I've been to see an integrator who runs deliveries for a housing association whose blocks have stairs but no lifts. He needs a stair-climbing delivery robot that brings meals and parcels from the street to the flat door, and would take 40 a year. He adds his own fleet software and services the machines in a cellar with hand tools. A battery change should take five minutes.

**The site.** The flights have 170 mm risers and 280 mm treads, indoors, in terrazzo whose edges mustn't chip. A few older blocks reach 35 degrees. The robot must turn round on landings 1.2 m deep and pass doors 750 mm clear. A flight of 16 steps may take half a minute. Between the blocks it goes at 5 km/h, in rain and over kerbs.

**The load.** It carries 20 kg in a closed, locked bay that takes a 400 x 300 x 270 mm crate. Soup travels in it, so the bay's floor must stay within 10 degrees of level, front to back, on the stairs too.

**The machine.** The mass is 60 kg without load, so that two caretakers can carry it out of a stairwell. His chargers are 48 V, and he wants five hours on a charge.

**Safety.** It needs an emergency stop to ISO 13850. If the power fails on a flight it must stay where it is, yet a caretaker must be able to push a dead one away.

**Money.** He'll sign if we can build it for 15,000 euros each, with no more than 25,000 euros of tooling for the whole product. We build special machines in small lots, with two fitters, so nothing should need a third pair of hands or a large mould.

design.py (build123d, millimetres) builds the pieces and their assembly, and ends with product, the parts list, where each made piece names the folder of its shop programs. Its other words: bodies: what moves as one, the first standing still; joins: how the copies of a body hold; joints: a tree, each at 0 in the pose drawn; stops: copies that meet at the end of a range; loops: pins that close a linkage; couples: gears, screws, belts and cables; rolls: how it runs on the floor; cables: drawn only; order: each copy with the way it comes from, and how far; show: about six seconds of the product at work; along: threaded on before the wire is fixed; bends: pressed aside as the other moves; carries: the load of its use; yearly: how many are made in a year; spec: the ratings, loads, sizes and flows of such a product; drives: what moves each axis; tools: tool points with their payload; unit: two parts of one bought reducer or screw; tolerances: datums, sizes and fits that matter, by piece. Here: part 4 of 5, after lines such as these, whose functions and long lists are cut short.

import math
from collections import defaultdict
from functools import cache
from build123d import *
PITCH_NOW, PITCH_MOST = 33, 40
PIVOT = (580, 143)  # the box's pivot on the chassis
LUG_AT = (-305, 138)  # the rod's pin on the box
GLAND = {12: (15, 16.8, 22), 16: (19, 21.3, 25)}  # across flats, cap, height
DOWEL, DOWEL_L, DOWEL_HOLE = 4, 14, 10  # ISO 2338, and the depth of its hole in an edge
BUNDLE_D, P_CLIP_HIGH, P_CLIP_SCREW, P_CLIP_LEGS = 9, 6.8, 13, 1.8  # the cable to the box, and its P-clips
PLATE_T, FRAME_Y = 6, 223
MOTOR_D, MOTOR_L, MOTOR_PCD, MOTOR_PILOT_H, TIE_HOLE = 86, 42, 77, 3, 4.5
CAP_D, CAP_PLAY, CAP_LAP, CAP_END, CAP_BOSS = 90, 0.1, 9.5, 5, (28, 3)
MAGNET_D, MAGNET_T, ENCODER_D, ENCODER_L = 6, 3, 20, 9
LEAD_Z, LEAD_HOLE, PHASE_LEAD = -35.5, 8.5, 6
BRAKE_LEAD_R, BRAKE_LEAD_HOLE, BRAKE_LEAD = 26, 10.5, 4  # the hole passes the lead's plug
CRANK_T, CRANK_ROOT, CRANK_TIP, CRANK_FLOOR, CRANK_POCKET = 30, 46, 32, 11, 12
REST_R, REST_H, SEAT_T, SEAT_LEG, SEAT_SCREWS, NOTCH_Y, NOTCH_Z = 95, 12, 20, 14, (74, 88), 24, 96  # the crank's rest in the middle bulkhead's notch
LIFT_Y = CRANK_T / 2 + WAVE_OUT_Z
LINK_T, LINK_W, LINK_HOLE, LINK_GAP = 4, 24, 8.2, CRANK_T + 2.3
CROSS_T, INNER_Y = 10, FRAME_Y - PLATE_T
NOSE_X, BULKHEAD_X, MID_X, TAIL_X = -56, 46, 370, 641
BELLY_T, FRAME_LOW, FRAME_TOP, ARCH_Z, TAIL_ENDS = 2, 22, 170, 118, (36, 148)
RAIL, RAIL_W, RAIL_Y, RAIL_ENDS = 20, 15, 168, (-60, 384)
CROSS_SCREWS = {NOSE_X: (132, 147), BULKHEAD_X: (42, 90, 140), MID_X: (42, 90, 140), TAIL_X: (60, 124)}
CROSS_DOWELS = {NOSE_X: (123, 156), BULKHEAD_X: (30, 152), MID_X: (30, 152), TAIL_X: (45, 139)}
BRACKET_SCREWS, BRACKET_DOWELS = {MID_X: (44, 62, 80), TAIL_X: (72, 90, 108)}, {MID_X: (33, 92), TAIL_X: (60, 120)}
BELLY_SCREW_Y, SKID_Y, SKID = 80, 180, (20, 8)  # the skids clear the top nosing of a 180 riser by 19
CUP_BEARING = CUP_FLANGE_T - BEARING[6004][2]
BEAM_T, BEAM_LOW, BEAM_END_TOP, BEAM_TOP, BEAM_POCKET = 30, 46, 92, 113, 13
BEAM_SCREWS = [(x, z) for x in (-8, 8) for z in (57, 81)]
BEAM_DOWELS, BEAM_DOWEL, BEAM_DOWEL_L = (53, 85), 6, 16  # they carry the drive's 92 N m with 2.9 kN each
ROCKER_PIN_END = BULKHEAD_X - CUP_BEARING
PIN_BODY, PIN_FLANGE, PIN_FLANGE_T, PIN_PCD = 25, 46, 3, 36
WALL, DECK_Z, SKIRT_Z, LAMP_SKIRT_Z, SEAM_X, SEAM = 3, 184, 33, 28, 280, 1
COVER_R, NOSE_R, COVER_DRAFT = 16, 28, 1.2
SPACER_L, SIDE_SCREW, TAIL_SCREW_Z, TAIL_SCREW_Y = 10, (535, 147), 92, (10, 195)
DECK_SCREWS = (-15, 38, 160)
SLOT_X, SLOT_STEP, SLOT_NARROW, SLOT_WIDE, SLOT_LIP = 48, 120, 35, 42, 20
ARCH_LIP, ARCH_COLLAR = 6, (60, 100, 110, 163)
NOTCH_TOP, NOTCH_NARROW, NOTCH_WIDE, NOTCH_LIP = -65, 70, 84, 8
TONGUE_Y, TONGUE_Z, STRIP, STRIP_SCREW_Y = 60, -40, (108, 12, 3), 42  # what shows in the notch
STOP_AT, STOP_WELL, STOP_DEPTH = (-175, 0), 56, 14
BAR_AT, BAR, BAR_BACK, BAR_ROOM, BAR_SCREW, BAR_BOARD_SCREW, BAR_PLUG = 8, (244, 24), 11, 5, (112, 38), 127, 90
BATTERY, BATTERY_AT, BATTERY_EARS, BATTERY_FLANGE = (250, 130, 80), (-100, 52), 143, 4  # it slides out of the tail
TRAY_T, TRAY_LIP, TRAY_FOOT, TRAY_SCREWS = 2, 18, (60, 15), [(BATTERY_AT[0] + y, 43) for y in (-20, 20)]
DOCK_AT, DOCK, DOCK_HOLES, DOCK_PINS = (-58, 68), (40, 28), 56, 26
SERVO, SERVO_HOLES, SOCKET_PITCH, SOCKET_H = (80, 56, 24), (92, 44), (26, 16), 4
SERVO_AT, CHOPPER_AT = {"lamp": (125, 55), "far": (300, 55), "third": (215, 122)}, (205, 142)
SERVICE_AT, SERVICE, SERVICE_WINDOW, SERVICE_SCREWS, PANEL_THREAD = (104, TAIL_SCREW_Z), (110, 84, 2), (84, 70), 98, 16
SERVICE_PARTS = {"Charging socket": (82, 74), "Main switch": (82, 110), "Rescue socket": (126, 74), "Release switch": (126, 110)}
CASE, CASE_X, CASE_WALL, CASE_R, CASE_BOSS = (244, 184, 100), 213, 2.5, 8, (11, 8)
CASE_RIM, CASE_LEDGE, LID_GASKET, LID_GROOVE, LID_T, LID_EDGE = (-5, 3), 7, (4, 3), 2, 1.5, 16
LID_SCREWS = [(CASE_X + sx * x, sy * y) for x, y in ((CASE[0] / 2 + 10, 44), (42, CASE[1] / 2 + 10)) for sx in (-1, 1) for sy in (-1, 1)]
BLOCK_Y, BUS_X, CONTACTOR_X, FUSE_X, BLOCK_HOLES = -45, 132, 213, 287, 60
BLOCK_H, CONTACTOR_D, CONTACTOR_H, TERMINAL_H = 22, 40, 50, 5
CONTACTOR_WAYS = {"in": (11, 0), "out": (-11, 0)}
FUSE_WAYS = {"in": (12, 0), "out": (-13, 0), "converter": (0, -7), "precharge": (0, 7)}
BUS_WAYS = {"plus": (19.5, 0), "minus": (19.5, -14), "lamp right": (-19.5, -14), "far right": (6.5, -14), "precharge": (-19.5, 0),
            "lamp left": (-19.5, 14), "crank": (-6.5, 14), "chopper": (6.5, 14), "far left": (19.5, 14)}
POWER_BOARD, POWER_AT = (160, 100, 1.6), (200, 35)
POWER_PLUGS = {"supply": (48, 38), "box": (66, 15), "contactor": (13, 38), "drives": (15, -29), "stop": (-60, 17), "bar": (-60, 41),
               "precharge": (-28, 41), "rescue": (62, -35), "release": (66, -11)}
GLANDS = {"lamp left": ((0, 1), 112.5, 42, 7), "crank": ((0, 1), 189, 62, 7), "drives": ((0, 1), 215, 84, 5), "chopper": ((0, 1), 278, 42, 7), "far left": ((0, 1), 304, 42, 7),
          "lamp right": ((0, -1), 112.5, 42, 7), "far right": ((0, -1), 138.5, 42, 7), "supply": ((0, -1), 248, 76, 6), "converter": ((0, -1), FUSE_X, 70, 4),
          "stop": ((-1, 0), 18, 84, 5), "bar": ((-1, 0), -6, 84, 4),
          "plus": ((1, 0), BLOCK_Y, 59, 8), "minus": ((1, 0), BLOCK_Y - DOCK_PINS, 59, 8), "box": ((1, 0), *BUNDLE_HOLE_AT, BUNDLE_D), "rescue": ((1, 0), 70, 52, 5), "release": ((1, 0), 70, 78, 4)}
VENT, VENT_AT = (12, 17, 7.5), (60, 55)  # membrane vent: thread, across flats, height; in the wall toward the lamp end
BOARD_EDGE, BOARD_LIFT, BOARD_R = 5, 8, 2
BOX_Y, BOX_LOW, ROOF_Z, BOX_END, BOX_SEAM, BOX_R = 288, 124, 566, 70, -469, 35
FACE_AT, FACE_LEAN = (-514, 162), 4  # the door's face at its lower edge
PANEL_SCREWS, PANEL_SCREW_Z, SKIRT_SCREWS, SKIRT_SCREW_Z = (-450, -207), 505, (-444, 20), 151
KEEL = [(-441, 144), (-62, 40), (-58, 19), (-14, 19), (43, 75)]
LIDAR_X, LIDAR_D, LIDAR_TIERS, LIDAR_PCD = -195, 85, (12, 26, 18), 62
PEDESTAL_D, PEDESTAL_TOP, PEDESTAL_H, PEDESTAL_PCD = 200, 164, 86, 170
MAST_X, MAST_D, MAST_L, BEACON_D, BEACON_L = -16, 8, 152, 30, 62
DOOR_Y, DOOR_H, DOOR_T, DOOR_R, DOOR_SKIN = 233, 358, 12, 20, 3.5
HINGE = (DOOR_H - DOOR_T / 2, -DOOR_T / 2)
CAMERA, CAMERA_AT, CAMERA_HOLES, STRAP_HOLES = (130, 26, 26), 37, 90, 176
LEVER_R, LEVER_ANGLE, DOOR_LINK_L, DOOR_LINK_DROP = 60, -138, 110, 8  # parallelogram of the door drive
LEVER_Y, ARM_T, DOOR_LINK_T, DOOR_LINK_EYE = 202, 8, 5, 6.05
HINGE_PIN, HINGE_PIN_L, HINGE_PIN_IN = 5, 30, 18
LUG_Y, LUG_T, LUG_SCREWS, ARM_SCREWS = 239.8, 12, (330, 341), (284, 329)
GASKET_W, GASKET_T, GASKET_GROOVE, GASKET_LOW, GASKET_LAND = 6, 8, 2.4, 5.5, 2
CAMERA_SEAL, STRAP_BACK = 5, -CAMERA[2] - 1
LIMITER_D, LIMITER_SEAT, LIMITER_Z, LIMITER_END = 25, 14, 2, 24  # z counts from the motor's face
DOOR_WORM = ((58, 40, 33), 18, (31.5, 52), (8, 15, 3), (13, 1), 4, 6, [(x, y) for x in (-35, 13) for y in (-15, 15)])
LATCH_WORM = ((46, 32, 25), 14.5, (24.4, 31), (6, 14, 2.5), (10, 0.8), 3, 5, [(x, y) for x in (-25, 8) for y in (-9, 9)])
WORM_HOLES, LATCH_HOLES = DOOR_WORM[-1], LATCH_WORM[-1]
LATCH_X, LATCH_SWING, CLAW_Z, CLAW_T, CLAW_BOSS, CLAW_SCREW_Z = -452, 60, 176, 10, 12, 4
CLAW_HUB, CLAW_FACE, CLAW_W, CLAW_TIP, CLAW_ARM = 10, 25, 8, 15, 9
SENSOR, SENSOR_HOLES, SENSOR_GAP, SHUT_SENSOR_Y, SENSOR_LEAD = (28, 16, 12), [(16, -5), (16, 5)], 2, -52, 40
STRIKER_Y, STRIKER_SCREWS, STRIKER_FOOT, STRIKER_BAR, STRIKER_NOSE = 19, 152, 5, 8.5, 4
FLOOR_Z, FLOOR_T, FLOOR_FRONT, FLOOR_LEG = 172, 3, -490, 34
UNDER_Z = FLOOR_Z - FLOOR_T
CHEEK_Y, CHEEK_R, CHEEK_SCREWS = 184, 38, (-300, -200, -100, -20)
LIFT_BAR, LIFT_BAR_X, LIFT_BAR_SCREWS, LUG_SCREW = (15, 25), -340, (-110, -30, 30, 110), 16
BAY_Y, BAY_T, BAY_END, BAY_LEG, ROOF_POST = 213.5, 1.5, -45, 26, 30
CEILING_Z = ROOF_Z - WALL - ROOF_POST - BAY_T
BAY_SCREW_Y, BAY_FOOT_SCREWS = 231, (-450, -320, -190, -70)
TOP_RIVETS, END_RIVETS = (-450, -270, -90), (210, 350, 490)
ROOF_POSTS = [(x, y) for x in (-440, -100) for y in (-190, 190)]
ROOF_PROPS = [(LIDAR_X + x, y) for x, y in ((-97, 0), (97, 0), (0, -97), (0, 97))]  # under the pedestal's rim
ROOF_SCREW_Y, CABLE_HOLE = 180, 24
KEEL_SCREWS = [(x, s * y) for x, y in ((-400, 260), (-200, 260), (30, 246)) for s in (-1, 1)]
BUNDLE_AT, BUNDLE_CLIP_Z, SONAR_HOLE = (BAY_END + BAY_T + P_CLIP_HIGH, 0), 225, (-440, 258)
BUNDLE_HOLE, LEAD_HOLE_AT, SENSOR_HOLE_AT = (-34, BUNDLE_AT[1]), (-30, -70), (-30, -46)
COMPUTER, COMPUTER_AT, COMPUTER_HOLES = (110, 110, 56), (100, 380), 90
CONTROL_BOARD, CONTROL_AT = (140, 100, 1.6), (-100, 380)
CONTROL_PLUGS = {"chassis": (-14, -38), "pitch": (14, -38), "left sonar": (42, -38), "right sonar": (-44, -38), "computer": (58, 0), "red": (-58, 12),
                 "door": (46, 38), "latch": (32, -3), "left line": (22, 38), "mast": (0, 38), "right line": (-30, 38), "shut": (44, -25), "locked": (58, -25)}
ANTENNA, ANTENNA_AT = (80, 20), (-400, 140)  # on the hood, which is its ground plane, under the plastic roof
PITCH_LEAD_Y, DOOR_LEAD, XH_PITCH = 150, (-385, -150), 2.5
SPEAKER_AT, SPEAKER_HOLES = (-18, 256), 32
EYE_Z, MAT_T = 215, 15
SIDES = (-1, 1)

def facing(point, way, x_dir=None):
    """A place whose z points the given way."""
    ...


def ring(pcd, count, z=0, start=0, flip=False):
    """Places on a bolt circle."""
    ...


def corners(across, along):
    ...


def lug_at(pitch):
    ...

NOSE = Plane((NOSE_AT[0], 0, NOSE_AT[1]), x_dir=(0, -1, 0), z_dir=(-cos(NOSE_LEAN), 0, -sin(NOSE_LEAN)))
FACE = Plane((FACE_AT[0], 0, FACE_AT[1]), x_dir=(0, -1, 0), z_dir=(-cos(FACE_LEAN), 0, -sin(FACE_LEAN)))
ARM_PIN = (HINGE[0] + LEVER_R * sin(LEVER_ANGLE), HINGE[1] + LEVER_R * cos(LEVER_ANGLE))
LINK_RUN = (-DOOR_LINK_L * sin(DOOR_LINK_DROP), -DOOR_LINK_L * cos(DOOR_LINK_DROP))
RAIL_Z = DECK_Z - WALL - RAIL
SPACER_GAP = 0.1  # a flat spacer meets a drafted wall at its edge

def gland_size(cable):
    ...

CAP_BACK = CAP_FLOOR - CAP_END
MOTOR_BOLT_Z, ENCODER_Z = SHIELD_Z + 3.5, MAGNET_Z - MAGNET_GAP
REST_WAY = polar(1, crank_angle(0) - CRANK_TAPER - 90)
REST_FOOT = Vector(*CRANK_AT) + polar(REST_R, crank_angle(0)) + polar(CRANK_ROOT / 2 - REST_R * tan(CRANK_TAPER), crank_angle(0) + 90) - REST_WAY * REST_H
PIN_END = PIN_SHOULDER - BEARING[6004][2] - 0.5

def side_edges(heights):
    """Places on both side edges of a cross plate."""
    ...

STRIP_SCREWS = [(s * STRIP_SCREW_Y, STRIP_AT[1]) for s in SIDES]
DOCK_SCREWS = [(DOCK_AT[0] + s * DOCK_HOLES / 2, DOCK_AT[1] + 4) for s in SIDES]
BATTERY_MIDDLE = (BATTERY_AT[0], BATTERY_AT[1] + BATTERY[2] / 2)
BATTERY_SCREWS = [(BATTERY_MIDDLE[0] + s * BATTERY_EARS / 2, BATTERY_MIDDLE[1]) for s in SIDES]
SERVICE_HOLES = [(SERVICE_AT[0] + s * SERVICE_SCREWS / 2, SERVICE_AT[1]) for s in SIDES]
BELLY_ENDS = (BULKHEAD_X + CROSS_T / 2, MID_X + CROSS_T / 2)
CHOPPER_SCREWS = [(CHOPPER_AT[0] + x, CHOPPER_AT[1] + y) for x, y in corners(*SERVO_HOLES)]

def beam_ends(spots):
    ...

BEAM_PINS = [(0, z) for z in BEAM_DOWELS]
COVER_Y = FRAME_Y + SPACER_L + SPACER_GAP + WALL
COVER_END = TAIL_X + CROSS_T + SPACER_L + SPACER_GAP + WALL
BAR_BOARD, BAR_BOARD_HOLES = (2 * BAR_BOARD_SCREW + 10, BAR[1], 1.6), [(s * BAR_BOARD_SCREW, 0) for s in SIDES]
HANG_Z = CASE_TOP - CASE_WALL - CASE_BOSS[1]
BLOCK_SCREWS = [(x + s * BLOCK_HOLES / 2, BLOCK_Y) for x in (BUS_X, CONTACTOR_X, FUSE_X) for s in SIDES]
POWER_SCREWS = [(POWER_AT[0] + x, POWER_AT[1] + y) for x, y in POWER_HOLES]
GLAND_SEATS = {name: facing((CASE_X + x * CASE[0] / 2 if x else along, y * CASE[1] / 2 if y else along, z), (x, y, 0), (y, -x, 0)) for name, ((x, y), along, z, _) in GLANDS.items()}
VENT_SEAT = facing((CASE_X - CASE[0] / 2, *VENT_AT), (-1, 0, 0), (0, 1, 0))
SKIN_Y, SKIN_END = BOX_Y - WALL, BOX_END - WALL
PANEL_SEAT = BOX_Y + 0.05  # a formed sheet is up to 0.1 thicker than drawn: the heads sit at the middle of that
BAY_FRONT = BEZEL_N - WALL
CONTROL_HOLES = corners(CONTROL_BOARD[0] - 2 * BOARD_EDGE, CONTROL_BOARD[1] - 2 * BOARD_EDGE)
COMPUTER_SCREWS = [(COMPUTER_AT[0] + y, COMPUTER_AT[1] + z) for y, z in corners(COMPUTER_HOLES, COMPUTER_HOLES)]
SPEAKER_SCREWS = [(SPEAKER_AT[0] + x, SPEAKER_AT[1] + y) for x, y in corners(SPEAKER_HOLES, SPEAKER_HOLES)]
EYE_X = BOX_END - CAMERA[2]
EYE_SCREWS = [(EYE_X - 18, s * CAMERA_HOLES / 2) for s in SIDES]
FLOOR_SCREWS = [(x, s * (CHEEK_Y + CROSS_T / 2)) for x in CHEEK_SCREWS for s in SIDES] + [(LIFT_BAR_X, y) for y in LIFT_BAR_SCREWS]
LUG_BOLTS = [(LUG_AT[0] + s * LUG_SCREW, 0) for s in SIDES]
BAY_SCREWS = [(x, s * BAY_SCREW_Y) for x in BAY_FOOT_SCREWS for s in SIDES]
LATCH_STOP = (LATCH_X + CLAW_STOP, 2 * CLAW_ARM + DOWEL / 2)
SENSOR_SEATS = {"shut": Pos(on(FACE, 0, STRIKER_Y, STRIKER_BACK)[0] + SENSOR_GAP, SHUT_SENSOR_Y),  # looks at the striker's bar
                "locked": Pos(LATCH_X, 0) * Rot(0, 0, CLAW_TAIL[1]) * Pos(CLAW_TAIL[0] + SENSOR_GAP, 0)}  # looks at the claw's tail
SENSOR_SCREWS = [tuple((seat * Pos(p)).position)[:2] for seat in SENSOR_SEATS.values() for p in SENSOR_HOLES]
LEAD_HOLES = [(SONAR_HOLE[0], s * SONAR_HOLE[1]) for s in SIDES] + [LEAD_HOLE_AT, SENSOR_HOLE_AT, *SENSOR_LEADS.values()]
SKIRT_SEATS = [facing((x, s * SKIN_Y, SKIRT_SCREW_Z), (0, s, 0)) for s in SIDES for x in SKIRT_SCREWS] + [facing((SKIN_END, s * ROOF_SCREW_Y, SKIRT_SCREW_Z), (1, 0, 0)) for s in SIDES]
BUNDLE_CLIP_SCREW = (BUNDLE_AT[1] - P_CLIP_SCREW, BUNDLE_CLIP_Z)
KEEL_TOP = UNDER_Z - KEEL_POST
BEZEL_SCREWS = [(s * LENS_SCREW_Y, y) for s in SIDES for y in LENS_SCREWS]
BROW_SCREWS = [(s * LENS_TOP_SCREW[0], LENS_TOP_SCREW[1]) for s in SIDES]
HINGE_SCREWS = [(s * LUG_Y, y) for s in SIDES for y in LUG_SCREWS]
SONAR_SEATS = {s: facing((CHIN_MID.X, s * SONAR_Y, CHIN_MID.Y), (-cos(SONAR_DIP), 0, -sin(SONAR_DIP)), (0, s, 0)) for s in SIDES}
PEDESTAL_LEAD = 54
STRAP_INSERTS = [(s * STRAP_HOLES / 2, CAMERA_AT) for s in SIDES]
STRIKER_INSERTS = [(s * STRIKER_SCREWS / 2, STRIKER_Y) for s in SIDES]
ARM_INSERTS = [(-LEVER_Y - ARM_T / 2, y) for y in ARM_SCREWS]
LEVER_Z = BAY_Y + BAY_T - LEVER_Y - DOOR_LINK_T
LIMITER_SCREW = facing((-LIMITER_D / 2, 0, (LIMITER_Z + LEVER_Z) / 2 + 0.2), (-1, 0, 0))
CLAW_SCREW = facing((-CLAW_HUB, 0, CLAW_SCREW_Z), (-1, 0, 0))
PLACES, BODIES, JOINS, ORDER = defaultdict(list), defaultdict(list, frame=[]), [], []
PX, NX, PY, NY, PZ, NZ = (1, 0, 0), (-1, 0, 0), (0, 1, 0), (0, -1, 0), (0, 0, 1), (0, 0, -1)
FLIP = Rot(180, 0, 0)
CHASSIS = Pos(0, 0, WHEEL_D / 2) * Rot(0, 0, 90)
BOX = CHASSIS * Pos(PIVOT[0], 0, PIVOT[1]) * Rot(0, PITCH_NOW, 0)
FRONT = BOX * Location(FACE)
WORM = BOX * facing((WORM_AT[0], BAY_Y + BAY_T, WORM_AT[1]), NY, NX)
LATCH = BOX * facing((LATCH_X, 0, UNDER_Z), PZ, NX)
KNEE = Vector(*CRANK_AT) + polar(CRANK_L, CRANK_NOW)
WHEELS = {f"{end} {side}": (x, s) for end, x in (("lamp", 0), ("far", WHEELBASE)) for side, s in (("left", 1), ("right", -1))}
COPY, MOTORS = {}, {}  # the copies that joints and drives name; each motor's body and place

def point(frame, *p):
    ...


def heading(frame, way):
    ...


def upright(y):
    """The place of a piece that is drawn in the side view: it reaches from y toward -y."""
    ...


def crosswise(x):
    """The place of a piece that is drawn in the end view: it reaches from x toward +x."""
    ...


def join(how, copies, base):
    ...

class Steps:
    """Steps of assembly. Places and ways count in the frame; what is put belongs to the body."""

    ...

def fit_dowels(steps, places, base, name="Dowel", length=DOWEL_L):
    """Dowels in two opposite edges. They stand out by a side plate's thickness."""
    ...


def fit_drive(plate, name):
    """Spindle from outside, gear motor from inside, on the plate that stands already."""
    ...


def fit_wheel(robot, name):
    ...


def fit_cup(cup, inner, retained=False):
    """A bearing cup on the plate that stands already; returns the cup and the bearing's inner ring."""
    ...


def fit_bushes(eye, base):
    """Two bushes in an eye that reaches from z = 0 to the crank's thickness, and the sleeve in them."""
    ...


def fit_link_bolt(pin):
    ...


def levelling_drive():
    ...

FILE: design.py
def rocker():
    axle = Steps(CHASSIS, "rocker")
    beam = axle.within(crosswise(-BEAM_T / 2))
    COPY["beam"] = beam.put("Rocker beam")
    fit_dowels(beam, beam_ends(BEAM_PINS[:1]), COPY["beam"], "Beam dowel", BEAM_DOWEL_L)
    for name, s in (("lamp left", 1), ("lamp right", -1)):
        end = axle.aside()
        end.put("Rocker end", upright(s * (FRAME_Y - PLATE_T / 2) + PLATE_T / 2))
        fit_drive(end, name)
        axle.group(f"{name} drive", end, (0, s, 0), 180)
        axle.screws("Button", 6, 20, [facing((x, s * FRAME_Y, z), (0, s, 0)) for x, z in BEAM_SCREWS])
        upper = facing((0, s * (FRAME_Y - BEAM_DOWEL_L), BEAM_DOWELS[1]), (0, s, 0))  # reamed through end and beam, once the screws are tight
        join("press", axle.many("Beam dowel", [upper], BEAM_DOWEL_L + 2), COPY["beam"])
    axle.put("Rocker pin", crosswise(0), NX, 100)
    for s in SIDES:
        axle.many("Rocker sleeve", [facing((s * BEAM_T / 2, 0, 0), (s, 0, 0))], 45)
    return axle


def frame_side(s):
    side = Steps(CHASSIS, "frame")
    side.put("Side plate", upright(s * (FRAME_Y - PLATE_T / 2) + PLATE_T / 2))
    fit_drive(side, "far left" if s > 0 else "far right")
    for key, (x, z) in SERVO_AT.items():
        seat = side.within(facing((x, s * INNER_Y, z), (0, -s, 0), PX))
        seat.put("Converter" if (key, s) == ("third", -1) else "Servo drive", travel=30)
        seat.screws("Cap", 4, 8, [(x, y, 3) for x, y in corners(*SERVO_HOLES)])
    side.many("Cover post", [facing((SIDE_SCREW[0], s * FRAME_Y, SIDE_SCREW[1]), (0, s, 0))], 12)
    return side


def fit_board(steps, name, holes, sheet):
    """A board on clinched standoffs; z = 0 is the sheet's far face."""
    join("press", steps.many("Board standoff", holes, 12), sheet)
    steps.put(name, Pos(0, 0, BOARD_LIFT), PZ, 30)
    steps.screws("Cap", 3, 6, [(x, y, BOARD_LIFT + 1.6) for x, y in holes])


def power_box():
    case = Steps(CHASSIS, "frame")
    shell = case.put("Power box")
    inserts = [("Threaded insert", FRAME_LOW, LID_SCREWS), ("Threaded insert", HANG_Z, BLOCK_SCREWS), ("Small insert", HANG_Z, POWER_SCREWS)]
    for name, z, spots in inserts:  # melted in hot
        join("press", case.many(name, [Pos(x, y, z) * FLIP for x, y in spots], 12 + z - FRAME_LOW), shell)
    for way in dict.fromkeys(gland[0] for gland in GLANDS.values()):
        seats = [(GLAND_SEATS[name], d) for name, (faces, *_, d) in GLANDS.items() if faces == way]
        case.unit([(f"Gland for {d} mm", seat) for seat, d in seats], (*way, 0), 15)
        case.unit([(f"Gland nut M{gland_size(d)}", seat * Pos(0, 0, -CASE_WALL)) for seat, d in seats], -Vector(way), 10)
        case.then((0, 0, -CASE[2]))
    case.put("Vent", VENT_SEAT, NX, 15)
    case.put(f"Gland nut M{VENT[0]}", VENT_SEAT * Pos(0, 0, -CASE_WALL), PX, 10)
    case.then((0, 0, -CASE[2]))
    case.put("Power board", Pos(*POWER_AT, HANG_Z) * FLIP, NY, 5)
    case.then((0, 0, -CASE[2]))
    case.screws("Cap", 3, 6, [Pos(x, y, HANG_Z - POWER_BOARD[2]) * FLIP for x, y in POWER_SCREWS])
    case.unit([(name, Pos(x, BLOCK_Y, HANG_Z)) for name, x in (("Fuse holder", FUSE_X), ("Contactor", CONTACTOR_X), ("Bus block", BUS_X))], NZ, CASE[2])
    case.screws("Cap", 4, 10, [Pos(x, y, HANG_Z - 3) * FLIP for x, y in BLOCK_SCREWS])
    join("glue", case.put("Lid gasket", Pos(0, 0, FRAME_LOW - BELLY_T + LID_GROOVE - LID_GASKET[1]), NZ, 10), shell)
    return case, shell


def belly():
    tray, under = Steps(CHASSIS, "frame"), FRAME_LOW - BELLY_T
    plate = tray.put("Belly plate", Pos(0, 0, under))
    join("press", tray.many("Clinch nut M4", [Pos(x, y, under) * FLIP for x, y in CHOPPER_SCREWS], 8), plate)
    tray.put("Brake chopper", Pos(*CHOPPER_AT, FRAME_LOW), PZ, 30)
    tray.screws("Cap", 4, 8, [(x, y, FRAME_LOW + 3) for x, y in CHOPPER_SCREWS])
    case, shell = power_box()
    tray.group("power box", case, PZ, 30)
    join("glue", shell, plate)
    tray.put("Power lid", Pos(0, 0, under - LID_T), NZ, 10)
    tray.screws("Button", 4, 10, [Pos(x, y, under - LID_T) * FLIP for x, y in LID_SCREWS])
    return tray


def fit_clip(seat, screw):
    seat.put("P-clip", travel=20)
    seat.screws("Button", 5, screw, [(P_CLIP_SCREW, 0, P_CLIP_LEGS)])


def service_panel():
    panel = Steps(CHASSIS * crosswise(TAIL_X + CROSS_T), "frame")
    panel.put("Service panel")
    for name, at in SERVICE_PARTS.items():
        panel.put(name, Pos(*at, SERVICE[2]), PZ, 40)
        panel.put(f"{name} nut", Pos(*at, SERVICE[2]), NZ, 40)
    return panel


def fit_mid_bulkhead(robot):
    plate = robot.within(crosswise(MID_X))
    fit_dowels(plate, side_edges(CROSS_DOWELS[MID_X]), plate.put("Mid bulkhead"))
    rest = robot.aside(upright(SEAT_T / 2))
    rest.put("Rest seat")
    COPY["rest"] = rest.many("Rest pad", [facing(REST_FOOT + (0, 0, SEAT_T / 2), REST_WAY)], 15)[0]
    robot.group("rest", rest, PZ, 100)
    plate.screws("Button", 5, 20, [(0, z, CROSS_T) for z in SEAT_SCREWS])
    plate.put("Battery dock", Pos(*DOCK_AT, CROSS_T), PZ, 20)
    plate.screws("Button", 4, 10, [(y, z, CROSS_T + 3) for y, z in DOCK_SCREWS])


def fit_frame(robot):
    def side_screws(s, plates):
        robot.screws("Button", 5, 16, [facing((x + CROSS_T / 2, s * FRAME_Y, z), (0, s, 0)) for x in plates for z in CROSS_SCREWS[x]])

    fit_mid_bulkhead(robot)
    robot.group("levelling drive", levelling_drive(), PX, 100)
    robot.screws("Button", 5, 20, [facing((MID_X, LIFT_Y + CROSS_T / 2, z), NX) for z in BRACKET_SCREWS[MID_X]])
    tail = robot.within(crosswise(TAIL_X))
    fit_dowels(tail, side_edges(CROSS_DOWELS[TAIL_X]), tail.put("Tail plate", travel=20))
    robot.screws("Button", 5, 20, [facing((TAIL_X + CROSS_T, LIFT_Y + CROSS_T / 2, z), PX) for z in BRACKET_SCREWS[TAIL_X]])
    robot.put("Battery tray", Pos(0, BATTERY_AT[0], BATTERY_AT[1] - TRAY_T), NZ, 60)
    for x, way in ((MID_X + CROSS_T + TRAY_T, PX), (TAIL_X - TRAY_T, NX)):
        robot.screws("Button", 4, 8, [facing((x, y, z), way) for y, z in TRAY_SCREWS])
    robot.group("service panel", service_panel(), PX, 40)
    robot.screws("Button", 4, 8, [facing((TAIL_X + CROSS_T + SERVICE[2], y, z), PX) for y, z in SERVICE_HOLES])
    robot.many("Cover post", [facing((TAIL_X + CROSS_T, s * y, TAIL_SCREW_Z), PX) for s in SIDES for y in TAIL_SCREW_Y], 12)
    for s in SIDES:
        robot.group(f"{'left' if s > 0 else 'right'} side", frame_side(s), (0, s, 0), 190)
        side_screws(s, (MID_X, TAIL_X))
    for name, x, s in (("Rocker bulkhead", BULKHEAD_X, 1), ("Nose plate", NOSE_X, -1)):
        plate = robot.aside()
        copy = plate.put(name, crosswise(x))
        fit_cup(plate.within(facing((s * BULKHEAD_X, 0, 0), (-s, 0, 0), PY)), "rocker", retained=s > 0)
        if s < 0:
            plate.put("Nose strip", crosswise(x - STRIP[2]), NX, 10)
            plate.screws("Button", 4, 10, [facing((x - STRIP[2], y, z), NX) for y, z in STRIP_SCREWS])
        robot.group(name.lower(), plate, NX, 140 if s > 0 else 40)
        for t in SIDES:  # these two slide in between the side plates, and their dowels are driven from outside
            join("press", robot.many("Dowel", [facing((x + CROSS_T / 2, t * (FRAME_Y - DOWEL_L), z), (0, t, 0)) for z in CROSS_DOWELS[x]], DOWEL_L + 2), copy)
            side_screws(t, (x,))
        if s > 0:
            robot.group("rocker", rocker(), NX, 130)
    for s in SIDES:
        rail = robot.aside(Pos(0, s * RAIL_Y, RAIL_Z))
        rail.put("Deck rail")
        COPY["buffer", s] = rail.put("Rocker buffer", FLIP, NZ, 15)
        robot.group(f"{'left' if s > 0 else 'right'} rail", rail, PZ, 45)
    robot.screws("Sunk", 5, 30, [(x + CROSS_T / 2, s * RAIL_Y, RAIL_Z + RAIL) for x in (NOSE_X, BULKHEAD_X, MID_X) for s in SIDES])
    robot.group("belly", belly(), NZ, 130)
    under = robot.within(Pos(0, 0, FRAME_LOW - BELLY_T) * FLIP)
    under.screws("Button", 5, 12, [(x, s * BELLY_SCREW_Y) for x in BELLY_ENDS for s in SIDES])
    under.many("Skid", [(0, s * SKID_Y) for s in SIDES], 25)
    under.screws("Sunk", 5, 20, [(x, s * SKID_Y, SKID[1]) for x in BELLY_ENDS for s in SIDES])
    for s in SIDES:
        end = robot.within(facing((s * ROCKER_PIN_END, 0, 0), (s, 0, 0)), "rocker")
        end.put("Pin washer", travel=15)
        end.screws("Cap", 8, 16, [Pos(0, 0, 3)])


def lamp_cover():
    cover = Steps(CHASSIS, "frame")
    shell = cover.put("Lamp cover")
    nose = cover.within(Location(NOSE))
    join("glue", [cover.put("Slot collar", Pos(0, 0, DECK_Z - WALL - SLOT_LIP), NZ, 140), nose.put("Notch collar", Pos(0, 0, -WALL - NOTCH_LIP), NZ, 20), nose.put("Stop cup", Pos(*STOP_AT), NZ, 20)], shell)
    for s in SIDES:
        wall = Pos(0, s * (COVER_Y - WALL), SIDE_SCREW[1]) * Rot(s * COVER_DRAFT, 0, 0) * Pos(0, 0, -SIDE_SCREW[1])
        join("glue", cover.put("Arch collar", wall * upright(ARCH_LIP * (s < 0)), (0, -s, 0), 20), shell)
    nose.put("Bar lens", way=NZ, travel=15)
    nose.screws("Button", 3, 10, [(s * BAR_SCREW[0], BAR_SCREW[1]) for s in SIDES])
    nose.put("Light bar board", Pos(0, BAR_AT, -BAR_BACK - BAR_BOARD[2]), NZ, 15)
    nose.screws("Cap", 3, 8, [Pos(x, BAR_AT, -BAR_BACK - BAR_BOARD[2]) * FLIP for x, _ in BAR_BOARD_HOLES])
    stop = nose.within(Pos(*STOP_AT, -STOP_DEPTH))
    COPY["stop"] = stop.unit([("Stop button body", Pos()), ("Stop button head", Pos())], PZ, 35)
    stop.put("Stop button nut", Pos(0, 0, -8), NZ, 15)
    stop.put("Stop button contacts", way=NZ, travel=15)
    return cover


def door():
    leaf = Steps(FRONT, "door")
    panel = leaf.put("Door")

    def on_back(places, z=0):
        return [Pos(x, y, -DOOR_T - z) * FLIP for x, y in places]

    join("press", leaf.many("Threaded insert", on_back(STRAP_INSERTS + STRIKER_INSERTS + ARM_INSERTS), 12), panel)  # melted in hot
    foams = [("Door gasket", Pos(0, 0, GASKET_GROOVE - DOOR_T - GASKET_T)), ("Camera seal", Pos(0, CAMERA_AT, -DOOR_T - CAMERA_SEAL))]
    COPY["gasket"], seal = leaf.unit(foams, NZ, 10)
    join("glue", [COPY["gasket"], seal], panel)
    eye = leaf.aside(Pos(0, CAMERA_AT))
    eye.put("Depth camera", Pos(0, 0, -1))
    eye.put("Camera strap", way=NZ, travel=20)
    eye.screws("Button", 4, 8, [Pos(s * CAMERA_HOLES / 2, 0, -CAMERA[2] - 1 - BAY_T) * FLIP for s in SIDES])
    leaf.group("door camera", eye, NZ, 20)
    leaf.screws("Button", 4, 8, on_back(STRAP_INSERTS, BAY_T))
    leaf.put("Door arm", facing((-LEVER_Y - ARM_T, 0, 0), PX, PY), NZ, 20)
    leaf.screws("Button", 4, 12, on_back(ARM_INSERTS, 5))
    leaf.put("Striker", facing((0, STRIKER_Y + ARM_T / 2, 0), NY, PX), NZ, 40)
    leaf.screws("Button", 4, 12, on_back(STRIKER_INSERTS, STRIKER_FOOT))
    for s in SIDES:
        join("press", leaf.many("Hinge pin", [facing((s * (DOOR_Y - HINGE_PIN_IN), *HINGE), (s, 0, 0))], 22), panel)
        leaf.put("Hinge lug", facing((s * LUG_Y - LUG_T / 2, 0, 0), PX, PY), (s, 0, 0), 20, "box")
    return leaf


def box_front():
    box = Steps(BOX, "box")
    bezel = COPY["bezel"] = box.put("Bezel")
    join("glue", [*box.many("Sonar", SONAR_SEATS.values(), 12, NZ), box.put("Bezel seal", way=PX, travel=20)], bezel)
    face = box.within(Location(FACE))
    join("glue", face.put("Red strip", travel=10), bezel)
    face.group("door", door(), PZ, 60)
    face.put("Red lens", travel=25)
    face.screws("Button", 4, 12, [Pos(x, y, BAY_FRONT) * FLIP for x, y in BROW_SCREWS])
    return box


def fit_door_drive(box):
    worm = Steps(WORM, "box", box.steps)
    COPY["door", "motor"] = worm.unit([("Door gearbox", Pos()), ("Door motor shaft", turned := Rot(0, 0, FACE_LEAN - LEVER_ANGLE), "door lever")], NZ, 30)
    worm.many("Button screw M4x6", [(x, y, BAY_T) for x, y in WORM_HOLES], 30)
    worm.then((-100, 0, 0), (0, -80, 0))
    lever = worm.aside(turned, "door lever")
    lever.put("Limiter hub")
    lever.put("Door lever", Pos(0, 0, LEVER_Z), PZ, 20)
    lever.put("Limiter nut", travel=15)
    worm.group("door lever", lever, PZ, 15)
    worm.within(turned, "door lever").many("Set screw", [LIMITER_SCREW * Pos(0, 0, DOOR_WORM[3][2] + 8 - LIMITER_D / 2)], 12)
    worm.then((0, 0, 60), (0, -120, 0))
    pin = Steps(FRONT * facing((-LEVER_Y, *ARM_PIN), PX, (0, *LINK_RUN)), "door link", box.steps)
    pin.put("Door link", Pos(0, 0, 0.5), PZ, 15)
    for body, x in (("door", 0), ("door lever", DOOR_LINK_L)):
        pin.put("Shoulder screw", Pos(x, 0, 6), PZ, 20, body)


def fit_latch(box):
    latch = Steps(LATCH, "box", box.steps)
    COPY["latch", "motor"] = latch.unit([("Latch gearbox", Pos()), ("Latch motor shaft", Pos(), "latch")], NZ, 30)
    latch.screws("Button", 3, 6, [(x, y, FLOOR_T) for x, y in LATCH_HOLES])
    COPY["latch stop"] = box.put("Dowel", Pos(*LATCH_STOP, UNDER_Z), PZ, 20)
    join("press", COPY["latch stop"], COPY["floor"])
    box.many("Proximity sensor", [Pos(0, 0, FLOOR_Z) * seat for seat in SENSOR_SEATS.values()], 20)
    box.screws("Cap", 3, 16, [(x, y, FLOOR_Z + SENSOR[2]) for x, y in SENSOR_SCREWS])


def fit_claw(box):
    claw = Steps(LATCH * Pos(0, 0, CLAW_Z - UNDER_Z), "latch", box.steps)
    COPY["claw"] = claw.put("Latch claw", travel=40)
    claw.many("Set screw", [CLAW_SCREW * Pos(0, 0, LATCH_WORM[3][2] + 8 - CLAW_HUB)], 12)


def hood():
    top = Steps(BOX, "box")
    sheet = top.put("Bay hood")
    top.screws("Button", 4, 8, [Pos(x, y, CEILING_Z) * FLIP for x, y in ROOF_POSTS + ROOF_PROPS])
    top.many("Roof post", [(x, y, CEILING_Z + BAY_T) for x, y in ROOF_POSTS + ROOF_PROPS], 12)
    join("snap", top.put("Hood grommet", Pos(*DOOR_LEAD, CEILING_Z + BAY_T), PZ, 10), sheet)
    join("glue", top.put("Antenna", Pos(*ANTENNA_AT, CEILING_Z + BAY_T), PZ, 10), sheet)
    end = top.within(crosswise(BAY_END))
    join("press", end.many("Clinch nut M5", [Pos(BUNDLE_CLIP_SCREW) * FLIP], 8), sheet)
    fit_clip(end.within(facing((BUNDLE_AT[1], BUNDLE_CLIP_Z, BAY_T), PZ, NX)), 6)
    fit_board(end.within(Pos(*CONTROL_AT)), "Control board", CONTROL_HOLES, sheet)
    end.put("Computer", Pos(*COMPUTER_AT, BAY_T), PZ, 30)
    end.screws("Button", 4, 8, [Pos(p) * FLIP for p in COMPUTER_SCREWS])
    return top


def roof():
    lid = Steps(BOX, "box")
    sheet = lid.put("Roof")
    join("glue", [lid.put("Pedestal gasket", Pos(LIDAR_X, 0, ROOF_Z), PZ, 10), lid.put("Camera seal", facing((SKIN_END - CAMERA_SEAL, 0, EYE_Z), PX, PY), NX, 10)], sheet)
    join("glue", [lid.put("Roof seal", Pos(0, s * (BOX_Y - BOX_R - SEAM / 2), 0), (0, s, 0), 20) for s in SIDES], sheet)
    tower = lid.aside(Pos(LIDAR_X, 0, ROOF_Z))
    pedestal = tower.put("Pedestal")
    join("press", tower.many("Threaded insert", ring(PEDESTAL_PCD, 4, 0, 45, flip=True), 12), pedestal)  # melted in hot
    top = tower.within(Pos(0, 0, PEDESTAL_H))  # the lidar is bedded on it in sealant, which is left out
    join("glue", top.put("Small grommet", Pos(0, PEDESTAL_LEAD), PZ, 10), pedestal)
    top.unit([(name, Pos(0, 0, sum(LIDAR_TIERS[:k]))) for k, name in enumerate(("Lidar base", "Lidar window", "Lidar cap"))], PZ, 20)
    top.screws("Button", 4, 10, ring(LIDAR_PCD, 4, -WALL, 45, flip=True))
    top.unit([(name, Pos(MAST_X, 0, sum(LIDAR_TIERS) + z)) for name, z in (("Mast", 0), ("Beacon", MAST_L))], PZ, 15)
    lid.group("lidar tower", tower, PZ, 20)
    lid.screws("Button", 4, 10, [Pos(LIDAR_X, 0) * p for p in ring(PEDESTAL_PCD, 4, ROOF_Z - WALL, 45, flip=True)])
    return lid


def fit_undercarriage(box):
    for s in SIDES:
        cheek = box.aside()
        cheek.put("Cheek", upright(s * (CHEEK_Y + CROSS_T / 2) + CROSS_T / 2))
        seat = cheek.within(facing((0, s * (CHEEK_Y + CROSS_T), 0), (0, s, 0), PX))
        cup, _ = fit_cup(seat, "frame")
        if s > 0:
            join("glue", holder := seat.put("Encoder holder", way=NZ, travel=10), cup)
            join("glue", seat.put("Encoder", Pos(0, 0, CUP_BEARING - 2), NZ, 12), holder)
        box.group(f"{'left' if s > 0 else 'right'} cheek", cheek, NZ, 50)
    box.put("Lift bar", Pos(LIFT_BAR_X, 0, UNDER_Z), NZ, 50)
    for s in SIDES:
        box.screws("Button", 6, 20, [facing((LIFT_BAR_X, s * (CHEEK_Y + CROSS_T), UNDER_Z - LIFT_BAR[1] / 2), (0, s, 0))])
    box.screws("Button", 5, 12, [(x, y, FLOOR_Z) for x, y in FLOOR_SCREWS])
    eye = box.aside(Pos(LUG_AT[0], 0, LUG_AT[1]) * upright(CRANK_T / 2))
    fit_bushes(eye, eye.put("Lift lug"))
    run = KNEE - lug_at(PITCH_NOW)
    rod = Steps(CHASSIS * facing((lug_at(PITCH_NOW).X, 0, lug_at(PITCH_NOW).Y), NY, (run.X, 0, run.Y)), "rod", eye.steps)
    rod.put("Lift link", Pos(0, 0, LINK_GAP / 2), PZ, 10)
    rod.put("Lift link", Pos(0, 0, -LINK_GAP / 2 - LINK_T), NZ, 10)
    fit_link_bolt(rod)
    box.group("rod", eye, NZ, 50)
    box.screws("Button", 6, 16, [(x, y, FLOOR_Z) for x, y in LUG_BOLTS])
    box.many("Keel post", [Pos(x, y, UNDER_Z) * FLIP for x, y in KEEL_SCREWS], 45)
    keel = box.aside()
    shell, inside = keel.put("Keel"), KEEL[2][1] + WALL
    join("snap", keel.unit([("Bundle grommet", Pos(*BUNDLE_AT, inside)), ("Lead grommet", Pos(BUNDLE_AT[0], PITCH_LEAD_Y, inside))], PZ, 10), shell)
    box.group("keel", keel, NZ, 190)
    box.screws("Button", 4, 10, [Pos(x, y, KEEL_TOP - WALL) * FLIP for x, y in KEEL_SCREWS])

def cargo_box():
    box = Steps(BOX, "box")
    COPY["floor"] = box.put("Floor", Pos(0, 0, FLOOR_Z))
    nuts = [[Pos(x, y, UNDER_Z) * FLIP for x, y in BAY_SCREWS + EYE_SCREWS], [Pos(x, y, FLOOR_Z) for x, y in KEEL_SCREWS]]
    for places in nuts + [[seat * Pos(0, 0, -FLOOR_T) * FLIP for seat in SKIRT_SEATS[k : k + 2]] for k in (0, 2, 4)]:
        join("press", box.many("Clinch nut M4", places, 8), COPY["floor"])
    grommets = [("Bundle grommet", Pos(*BUNDLE_HOLE, FLOOR_Z))] + [("Lead grommet", Pos(x, y, FLOOR_Z)) for x, y in LEAD_HOLES]
    join("snap", box.unit(grommets, PZ, 10), COPY["floor"])
    fit_latch(box)
    fit_undercarriage(box)
    box.unit([("Right bay wall", upright(-BAY_Y)), ("Left bay wall", upright(BAY_Y))], PZ, 70)
    for s in SIDES:
        box.screws("Button", 4, 8, [(x, s * BAY_SCREW_Y, FLOOR_Z + BAY_T) for x in BAY_FOOT_SCREWS])
        box.then((0, s * 70, 0))
    face = box.within(Location(FACE))
    face.group("front", box_front(), PZ, 90)
    for s in SIDES:
        face.many("Button screw M4x14", [Pos(x, y, BAY_FRONT - BAY_T) * FLIP for x, y in BEZEL_SCREWS + HINGE_SCREWS if x * s > 0], 70)
        face.then((s * 60, 0, 0))
    for s in SIDES:
        seats = [facing((x, s * BAY_Y, PANEL_SCREW_Z), (0, s, 0)) for x in PANEL_SCREWS]
        box.screws("Button", 4, 8, [seat * FLIP for seat in seats])
        box.many("Panel post", [seat * Pos(0, 0, BAY_T) for seat in seats], 12)
    fit_door_drive(box)
    fit_claw(box)
    join("glue", box.put("Cargo mat", Pos(0, 0, FLOOR_Z), PZ, 60), COPY["floor"])
    box.group("hood", hood(), (1, 0, 0.02), 600)
    box.many("Rivet", [(x, s * BAY_SCREW_Y, CEILING_Z + BAY_T) for x in TOP_RIVETS for s in SIDES], 15)
    box.many("Rivet", [facing((BAY_END + BAY_T, s * BAY_SCREW_Y, z), PX) for z in END_RIVETS for s in SIDES], 15)
    box.put("Speaker", Pos(*SPEAKER_AT, FLOOR_Z), PZ, 20)
    box.screws("Cap", 3, 6, [(x, y, FLOOR_Z + 2) for x, y in SPEAKER_SCREWS])
    stand = box.aside()
    stand.put("Camera stand")
    stand.put("Depth camera", facing((BOX_END, 0, EYE_Z), PX, PY), PX, 10)
    stand.screws("Button", 4, 8, [facing((EYE_X - BAY_T, s * CAMERA_HOLES / 2, EYE_Z), NX) for s in SIDES])
    box.group("forward camera", stand, (1, 0, 1), 70)
    box.screws("Button", 4, 8, [(x, y, FLOOR_Z + BAY_T) for x, y in EYE_SCREWS])
    box.group("roof", roof(), (1, 0, 0.02), 600)
    box.screws("Button", 4, 10, [(x, y, ROOF_Z) for x, y in ROOF_POSTS])
    box.screws("Button", 4, 10, [facing((BOX_END, s * ROOF_SCREW_Y, SKIRT_SCREW_Z), PX) for s in SIDES])
    for s, side in zip(SIDES, ("Right", "Left")):
        panel = box.aside()
        shell = panel.put(f"{side} side panel")
        join("glue", panel.put(f"{side} light line", way=(0, s, 0), travel=40), shell)
        box.group(f"{side.lower()} panel", panel, (0, s, 0), 50)
        box.screws("Button", 4, 10, [facing((x, s * PANEL_SEAT, PANEL_SCREW_Z), (0, s, 0)) for x in PANEL_SCREWS])
        box.screws("Button", 4, 10, [facing((x, s * PANEL_SEAT, SKIRT_SCREW_Z), (0, s, 0)) for x in SKIRT_SCREWS])
    return box


def build_robot():
    robot = Steps(CHASSIS, "frame")
    fit_frame(robot)
    robot.group("lamp cover", lamp_cover(), NX, 50)
    robot.then((0, 0, 230))
    robot.screws("Button", 4, 12, [(x, s * RAIL_Y, DECK_Z) for x in DECK_SCREWS for s in SIDES])
    robot.group("box", cargo_box(), PZ, 300)
    fit_link_bolt(robot.within(Pos(KNEE.X, 0, KNEE.Y) * upright(0), "rod"))
    for s, side in zip(SIDES, ("Right", "Left")):
        pin = robot.aside(facing((PIVOT[0], s * FRAME_Y, PIVOT[1]), (0, s, 0), (-s, 0, 0)))
        pivot = pin.put("Pivot pin")
        if s > 0:
            join("glue", pin.put("Encoder magnet", Pos(0, 0, PIN_END), NZ, 10), pivot)
        robot.group(f"{side.lower()} pivot", pin, (0, s, 0), 45)
        Steps(pin.frame, "frame", robot.steps).screws("Button", 4, 8, ring(PIN_PCD, 3, PIN_FLANGE_T, 30))
        robot.put(f"{side} far cover", way=(0, s, 0), travel=260)
        robot.screws("Button", 4, 8, [facing((SIDE_SCREW[0], s * (COVER_Y + SPACER_GAP), SIDE_SCREW[1]), (0, s, 0))])
        robot.screws("Button", 4, 8, [facing((COVER_END + SPACER_GAP, s * y, TAIL_SCREW_Z), PX) for y in TAIL_SCREW_Y])
    for name in WHEELS:
        fit_wheel(robot, name)
    tail = robot.within(crosswise(TAIL_X + CROSS_T))
    tail.put("Battery", Pos(BATTERY_MIDDLE), PZ, BATTERY[0] + 30)
    tail.screws("Cap", 5, 12, [(y, z, BATTERY_FLANGE) for y, z in BATTERY_SCREWS])
    ORDER.extend(robot.steps)


build_robot()


# ---------------------------------------------------------------- cables
#
# 48 V, 60 A peak: battery - dock - 70 A fuse - contactor - bus block, with a 25 A fuse for each way - five servo drives and
# the brake chopper, on 10 mm2 and 2.5 mm2. The main switch wakes the pack's protection board, which also watches the charge.
# The chopper burns what a full pack can't take, from 56 V: 150 W of a descent, and 1.4 kW for a stop.
# 24 V, 10 A: converter, on a 10 A fuse of its own ahead of the contactor - power board, which fuses each of its ways. Its plugs are coded.
# 5 V, 1 A and 3.3 V: on the control board, for its controller, the pitch encoder, the sonars and the Hall and proximity sensors.
# Each servo drive has its motor's phase and Hall cable, its brake's lead (24 V, 0.62 A) and its encoder's lead.
# One chain runs from the power board through all five, with CAN, their logic supply, the brake supply and the release line.
# The last drive and the control board end the CAN bus with 120 ohm.
# Start: the power board's controller charges the drives through 47 ohm, and lets the contactor close when the bus has reached
# 90 % of the pack. It reads the contactor's mirror contact, and won't start on a welded one, nor after a stop without a reset.
# Stop, category 1: the button's two contacts each hold a relay, one in the contactor's coil and one in the brake supply. Pressed,
# the drives ramp down at 0.3 g, and less on a flight; after 0.7 s the relays drop by themselves, whatever the controller does,
# which takes the 48 V off the drives and lets all five brakes close.
# Release: with the contactor open, the key switch feeds the brake supply and tells the four wheel drives to open their brakes,
# so that the robot can be pushed. With a dead pack, 24 V at the rescue socket does that, and works door and latch too.
# Either way, a tilt switch on the power board breaks this brake supply beyond 12 degrees, so that the robot can't run down a flight.
# The bundle takes 24 V, 5 A and CAN into the box. There the control board drives the door's motor (limited to 1.1 A)
# and the latch's (0.3 A) and counts their turns from the sensors for shut and locked, switches the lamps, reads pitch encoder
# and sonars, and feeds the computer, which has lidar, cameras, speaker and antenna.
# A clip holds the bundle on each side of its loop; the cable ties that hold the other runs are left out


def cable(d, finish, *runs):
    """A cable along runs (body, frame, corners); its bends are as wide as the corners allow, up to five diameters. Where a run has no body, it hangs free."""
    bodies, p = zip(*[(body, point(frame, *corner)) for body, frame, *path in runs for corner in path])
    ways, legs = zip(*[((b - a).normalized(), (b - a).length) for a, b in zip(p, p[1:])])
    bends = [0, *[(b - a).length / (b + a).length for a, b in zip(ways, ways[1:])], 0]
    through = [[bodies[0], p[0], ways[0]]]
    for k in range(1, len(ways)):
        if bends[k] < 0.001:  # a gland or a clip holds it straight here
            through.append([bodies[k], p[k], ways[k]])
            continue
        back = bends[k] * min(5 * d, (legs[k - 1] - 1) / (bends[k - 1] + bends[k]), (legs[k] - 1) / (bends[k] + bends[k + 1]))
        through += [[bodies[k], p[k] - ways[k - 1] * back, ways[k - 1]], [bodies[k], p[k] + ways[k] * back, ways[k]]]
    return {"d": d, "finish": f"{finish} rubber", "through": [held for held in through if held[0]] + [[bodies[-1], p[-1], ways[-1]]]}


def twin(*runs):
    """The two leads of a lamp, side by side at the pitch of their plug, which is the last corner."""
    leads = [cable(1.6, finish, *runs) for finish in ("red", "black")]
    for lead, s in zip(leads, SIDES):
        aside, before = heading(BOX, PY) * (s * XH_PITCH / 2), lead["through"][-1][2]
        for corner in reversed(lead["through"]):
            way = corner[2]
            aside -= (before + way) * (aside.dot(way) / (1 + before.dot(way)))  # turns with the lead
            corner[1], before = corner[1] + aside, way
    return leads


def in_frame(*path):
    return "frame", CHASSIS, *path


def in_box(*path):
    return "box", BOX, *path


def socket(servo, s, column, row, room):
    """The last two corners of a cable that plugs into a servo drive."""
    x, z = (a + b * pitch for a, b, pitch in zip(SERVO_AT[servo], (column, row), SOCKET_PITCH))
    y = INNER_Y - SERVO[2] - SOCKET_H
    return (x, s * (y - room), z), (x, s * y, z)


def power_plug(name, z):
    """From a plug of the power board down to z."""
    x, y = POWER_AT[0] + POWER_PLUGS[name][0], POWER_AT[1] - POWER_PLUGS[name][1]
    return (x, y, HANG_Z - POWER_BOARD[2]), (x, y, z)


def gland(name, room=0):
    """Out through a gland of the power box, and on by so much."""
    high = GLAND[gland_size(GLANDS[name][-1])][2]
    return [point(GLAND_SEATS[name], 0, 0, z) for z in (-6, high - 2, high + room)[: 2 + bool(room)]]


def control_plug(name, x):
    y, z = (a + b for a, b in zip(CONTROL_AT, CONTROL_PLUGS[name]))
    return (x, y, z), (BAY_END + BOARD_LIFT + CONTROL_BOARD[2], y, z)


def terminal(x, way, high, z):
    """From a terminal of the block that hangs at x down to z."""
    return [(x + way[0], BLOCK_Y + way[1], level) for level in (HANG_Z - high - TERMINAL_H, z)]


def bus(way, z=None):
    return terminal(BUS_X, BUS_WAYS[way], BLOCK_H, z or GLANDS[way][2])


def fuse(way, z):
    return terminal(FUSE_X, FUSE_WAYS[way], BLOCK_H, z)


def service(name, room):
    """The last two corners of a cable that ends on a switch or socket of the service panel."""
    end = TAIL_X + CROSS_T + SERVICE[2] - (33 if "switch" in name else 19)
    return (end - room, *SERVICE_PARTS[name]), (end, *SERVICE_PARTS[name])


def worm_end(case, end, motor, *_):
    """From a worm gear motor's shaft to its terminals."""
    return case[0] - end + motor[1]


def motor_cables(name, *routes):
    """Phase cable, brake lead and encoder lead, each from its outlet on the motor."""
    body, motor = MOTORS[name]
    outlets = [[(MOTOR_D / 2 + out, 0, LEAD_Z) for out in (-6, 2, 12)], [(BRAKE_LEAD_R, 0, CAP_BACK - out) for out in (-CAP_END, 2, 17)], [(0, 0, ENCODER_Z - ENCODER_L - out) for out in (0, 12)]]
    return [cable(d, finish, (body, motor, *start), *runs) for d, finish, start, runs in zip((PHASE_LEAD, BRAKE_LEAD, 3), ("orange", "black", "grey"), outlets, routes)]


def chassis_cables():
    low, dock, dock_side, nose = 31, MID_X + CROSS_T, DOCK_AT[0] + DOCK[0] / 2, CHASSIS * Location(NOSE)
    switch_in, switch_out = (terminal(CONTACTOR_X, way, CONTACTOR_H, low) for way in CONTACTOR_WAYS.values())
    cables = [
        cable(8, "red", in_frame(*fuse("in", GLANDS["plus"][2]), (dock, *GLANDS["plus"][1:3]))),
        cable(8, "red", in_frame(*fuse("out", low), *switch_in[::-1])),
        cable(8, "red", in_frame(*switch_out, *bus("plus", low)[::-1])),
        cable(8, "black", in_frame(*bus("minus"), (196, *GLANDS["minus"][1:3]), (dock, *GLANDS["minus"][1:3]))),
        cable(2, "red", in_frame(*fuse("precharge", 66), (240, -12, 66), *[(x + 2, y, z) for x, y, z in power_plug("precharge", 66)[::-1]])),
        cable(2, "red", in_frame(*bus("precharge", 72), (128, -38, 72), (166, -38, 72), *[(x - 2, y, z) for x, y, z in power_plug("precharge", 72)[::-1]])),
        cable(4, "black", in_frame(*power_plug("contactor", 85), (CONTACTOR_X, BLOCK_Y + CONTACTOR_D / 2, 85))),
        cable(4, "red", in_frame(*fuse("converter", GLANDS["converter"][2]), *gland("converter", 10), *socket("third", -1, 1, -1, 20))),
        cable(4, "black", in_frame((dock, DOCK_AT[0], 77), (350, DOCK_AT[0], 77), (350, -112, 100), *socket("third", -1, 1, 1, 30))),
        cable(6, "black", in_frame(*power_plug("supply", GLANDS["supply"][2]), *gland("supply", 12), *socket("third", -1, 0, -1, 20))),
        cable(6, "black", in_frame((dock + 11, dock_side, 61), (dock + 11, -19, 61), (520, -19, 61), (575, 50, 84), *service("Charging socket", 26))),
        cable(4, "black", in_frame((dock + 11, dock_side, 76), (dock + 11, -25, 76), (530, -25, 76), (580, 45, 96), *service("Main switch", 18))),
        cable(5, "black", in_frame(*power_plug("rescue", GLANDS["rescue"][2]), *gland("rescue"), (520, *GLANDS["rescue"][1:3]), *service("Rescue socket", 40))),
        cable(4, "black", in_frame(*power_plug("release", GLANDS["release"][2]), (300, *GLANDS["release"][1:3]), *gland("release", 30), (430, 84, 56), (515, 84, 56), *service("Release switch", 40))),
        cable(7, "black", in_frame(*bus("lamp left"), *gland("lamp left", 12), *socket("lamp", 1, 0, -1, 20))),
        cable(7, "black", in_frame(*bus("lamp right"), *gland("lamp right", 12), *socket("lamp", -1, 0, -1, 20))),
        cable(7, "black", in_frame(*bus("crank"), (GLANDS["crank"][1], 50, GLANDS["crank"][2]), *gland("crank", 14), *socket("third", 1, -1, -1, 16))),
        cable(7, "black", in_frame(*bus("chopper", 31), (GLANDS["chopper"][1], 58, GLANDS["chopper"][2]), *gland("chopper", 25), (CHOPPER_AT[0] + SERVO[0] / 2, CHOPPER_AT[1], 36))),
        cable(7, "black", in_frame(*bus("far left", 44), (GLANDS["far left"][1], 40, GLANDS["far left"][2]), *gland("far left", 12), *socket("far", 1, 0, -1, 20))),
        cable(7, "black", in_frame(*bus("far right"), *gland("far right", 24), *socket("far", -1, 0, -1, 48))),
        cable(5, "violet", in_frame(*power_plug("drives", GLANDS["drives"][2]), *gland("drives", 20), *socket("third", 1, 0, -1, 20))),
        cable(5, "violet", in_frame(*socket("third", 1, -1, 1, 18)[::-1], (170, 171, 110), (170, 171, 66), *socket("lamp", 1, 1, -1, 18))),
        cable(5, "violet", in_frame(*socket("lamp", 1, -1, -1, 20)[::-1], (70, 135, 39), (70, -135, 39), *socket("lamp", -1, -1, -1, 20))),
        cable(5, "violet", in_frame(*socket("lamp", -1, 1, -1, 20)[::-1], *socket("far", -1, -1, -1, 20))),
        cable(5, "violet", in_frame(*socket("far", -1, 1, -1, 18)[::-1], (360, -125, 28), (360, 125, 28), *socket("far", 1, 1, -1, 18))),
        cable(5, "yellow", in_frame(*power_plug("stop", GLANDS["stop"][2]), *gland("stop", 8), (28, GLANDS["stop"][1], 127), (-30, GLANDS["stop"][1], 127)),
              ("frame", nose, (STOP_AT[0] + 50, 0, -54), (STOP_AT[0] + 9.8, 0, -54))),
        cable(4, "black", in_frame(*power_plug("bar", GLANDS["bar"][2]), *gland("bar", 8), (28, GLANDS["bar"][1], 127), (-26, -30, 127)),
              ("frame", nose, *[(BAR_PLUG, BAR_AT, -BAR_BACK - BAR_BOARD[2] - z) for z in (36, 0)])),
        *motor_cables("crank", [in_frame(*socket("third", 1, 1, -1, 57.5))], [in_frame((415, 203, 112), (388, 180, 118), (290, 168, 124), *socket("third", 1, 1, 1, 21))],
                      [in_frame((430, 205, 130), (390, 176, 132), (300, 150, 132), *socket("third", 1, 0, 1, 39))]),
    ]
    for side, s in (("left", 1), ("right", -1)):
        cables += motor_cables(f"lamp {side}", [("rocker", CHASSIS, (38, s * 108, 74)), in_frame((76, s * 128, 78), *socket("lamp", s, -1, 1, 34))],
                               [("rocker", CHASSIS, (24, s * 35, 54), (30, s * 84, 70)), in_frame((70, s * 110, 102), *socket("lamp", s, 0, 1, 50))],
                               [("rocker", CHASSIS, (22, s * 28, -2), (32, s * 24, 66), (28, s * 110, 100)), in_frame((100, s * 125, 118), *socket("lamp", s, 1, 1, 30))])
        cables += motor_cables(f"far {side}", [in_frame((440, s * 162, 46), (362, s * 162, 46), *socket("far", s, 1, 1, 27))],
                               [in_frame((500, s * 32, 16), (420, s * 151, 45), (362, s * 151, 46), *socket("far", s, 0, 1, 38))],
                               [in_frame((490, s * 30, 0), (405, s * 142, 45), (362, s * 142, 46), *socket("far", s, -1, 1, 47))])
    return cables


def sensor_lead(name):
    """From the back of a sensor to its hole in the floor."""
    return "box", BOX * SENSOR_SEATS[name], *[(x, 0, FLOOR_Z + SENSOR[2] - 2) for x in (SENSOR[0], SENSOR_LEAD)]


def sensor_rise(name, aside):
    x, y = SENSOR_HOLE_AT[0], SENSOR_HOLE_AT[1] + aside
    return (x, y, 146), (x, y, 200), *control_plug(name, -18)
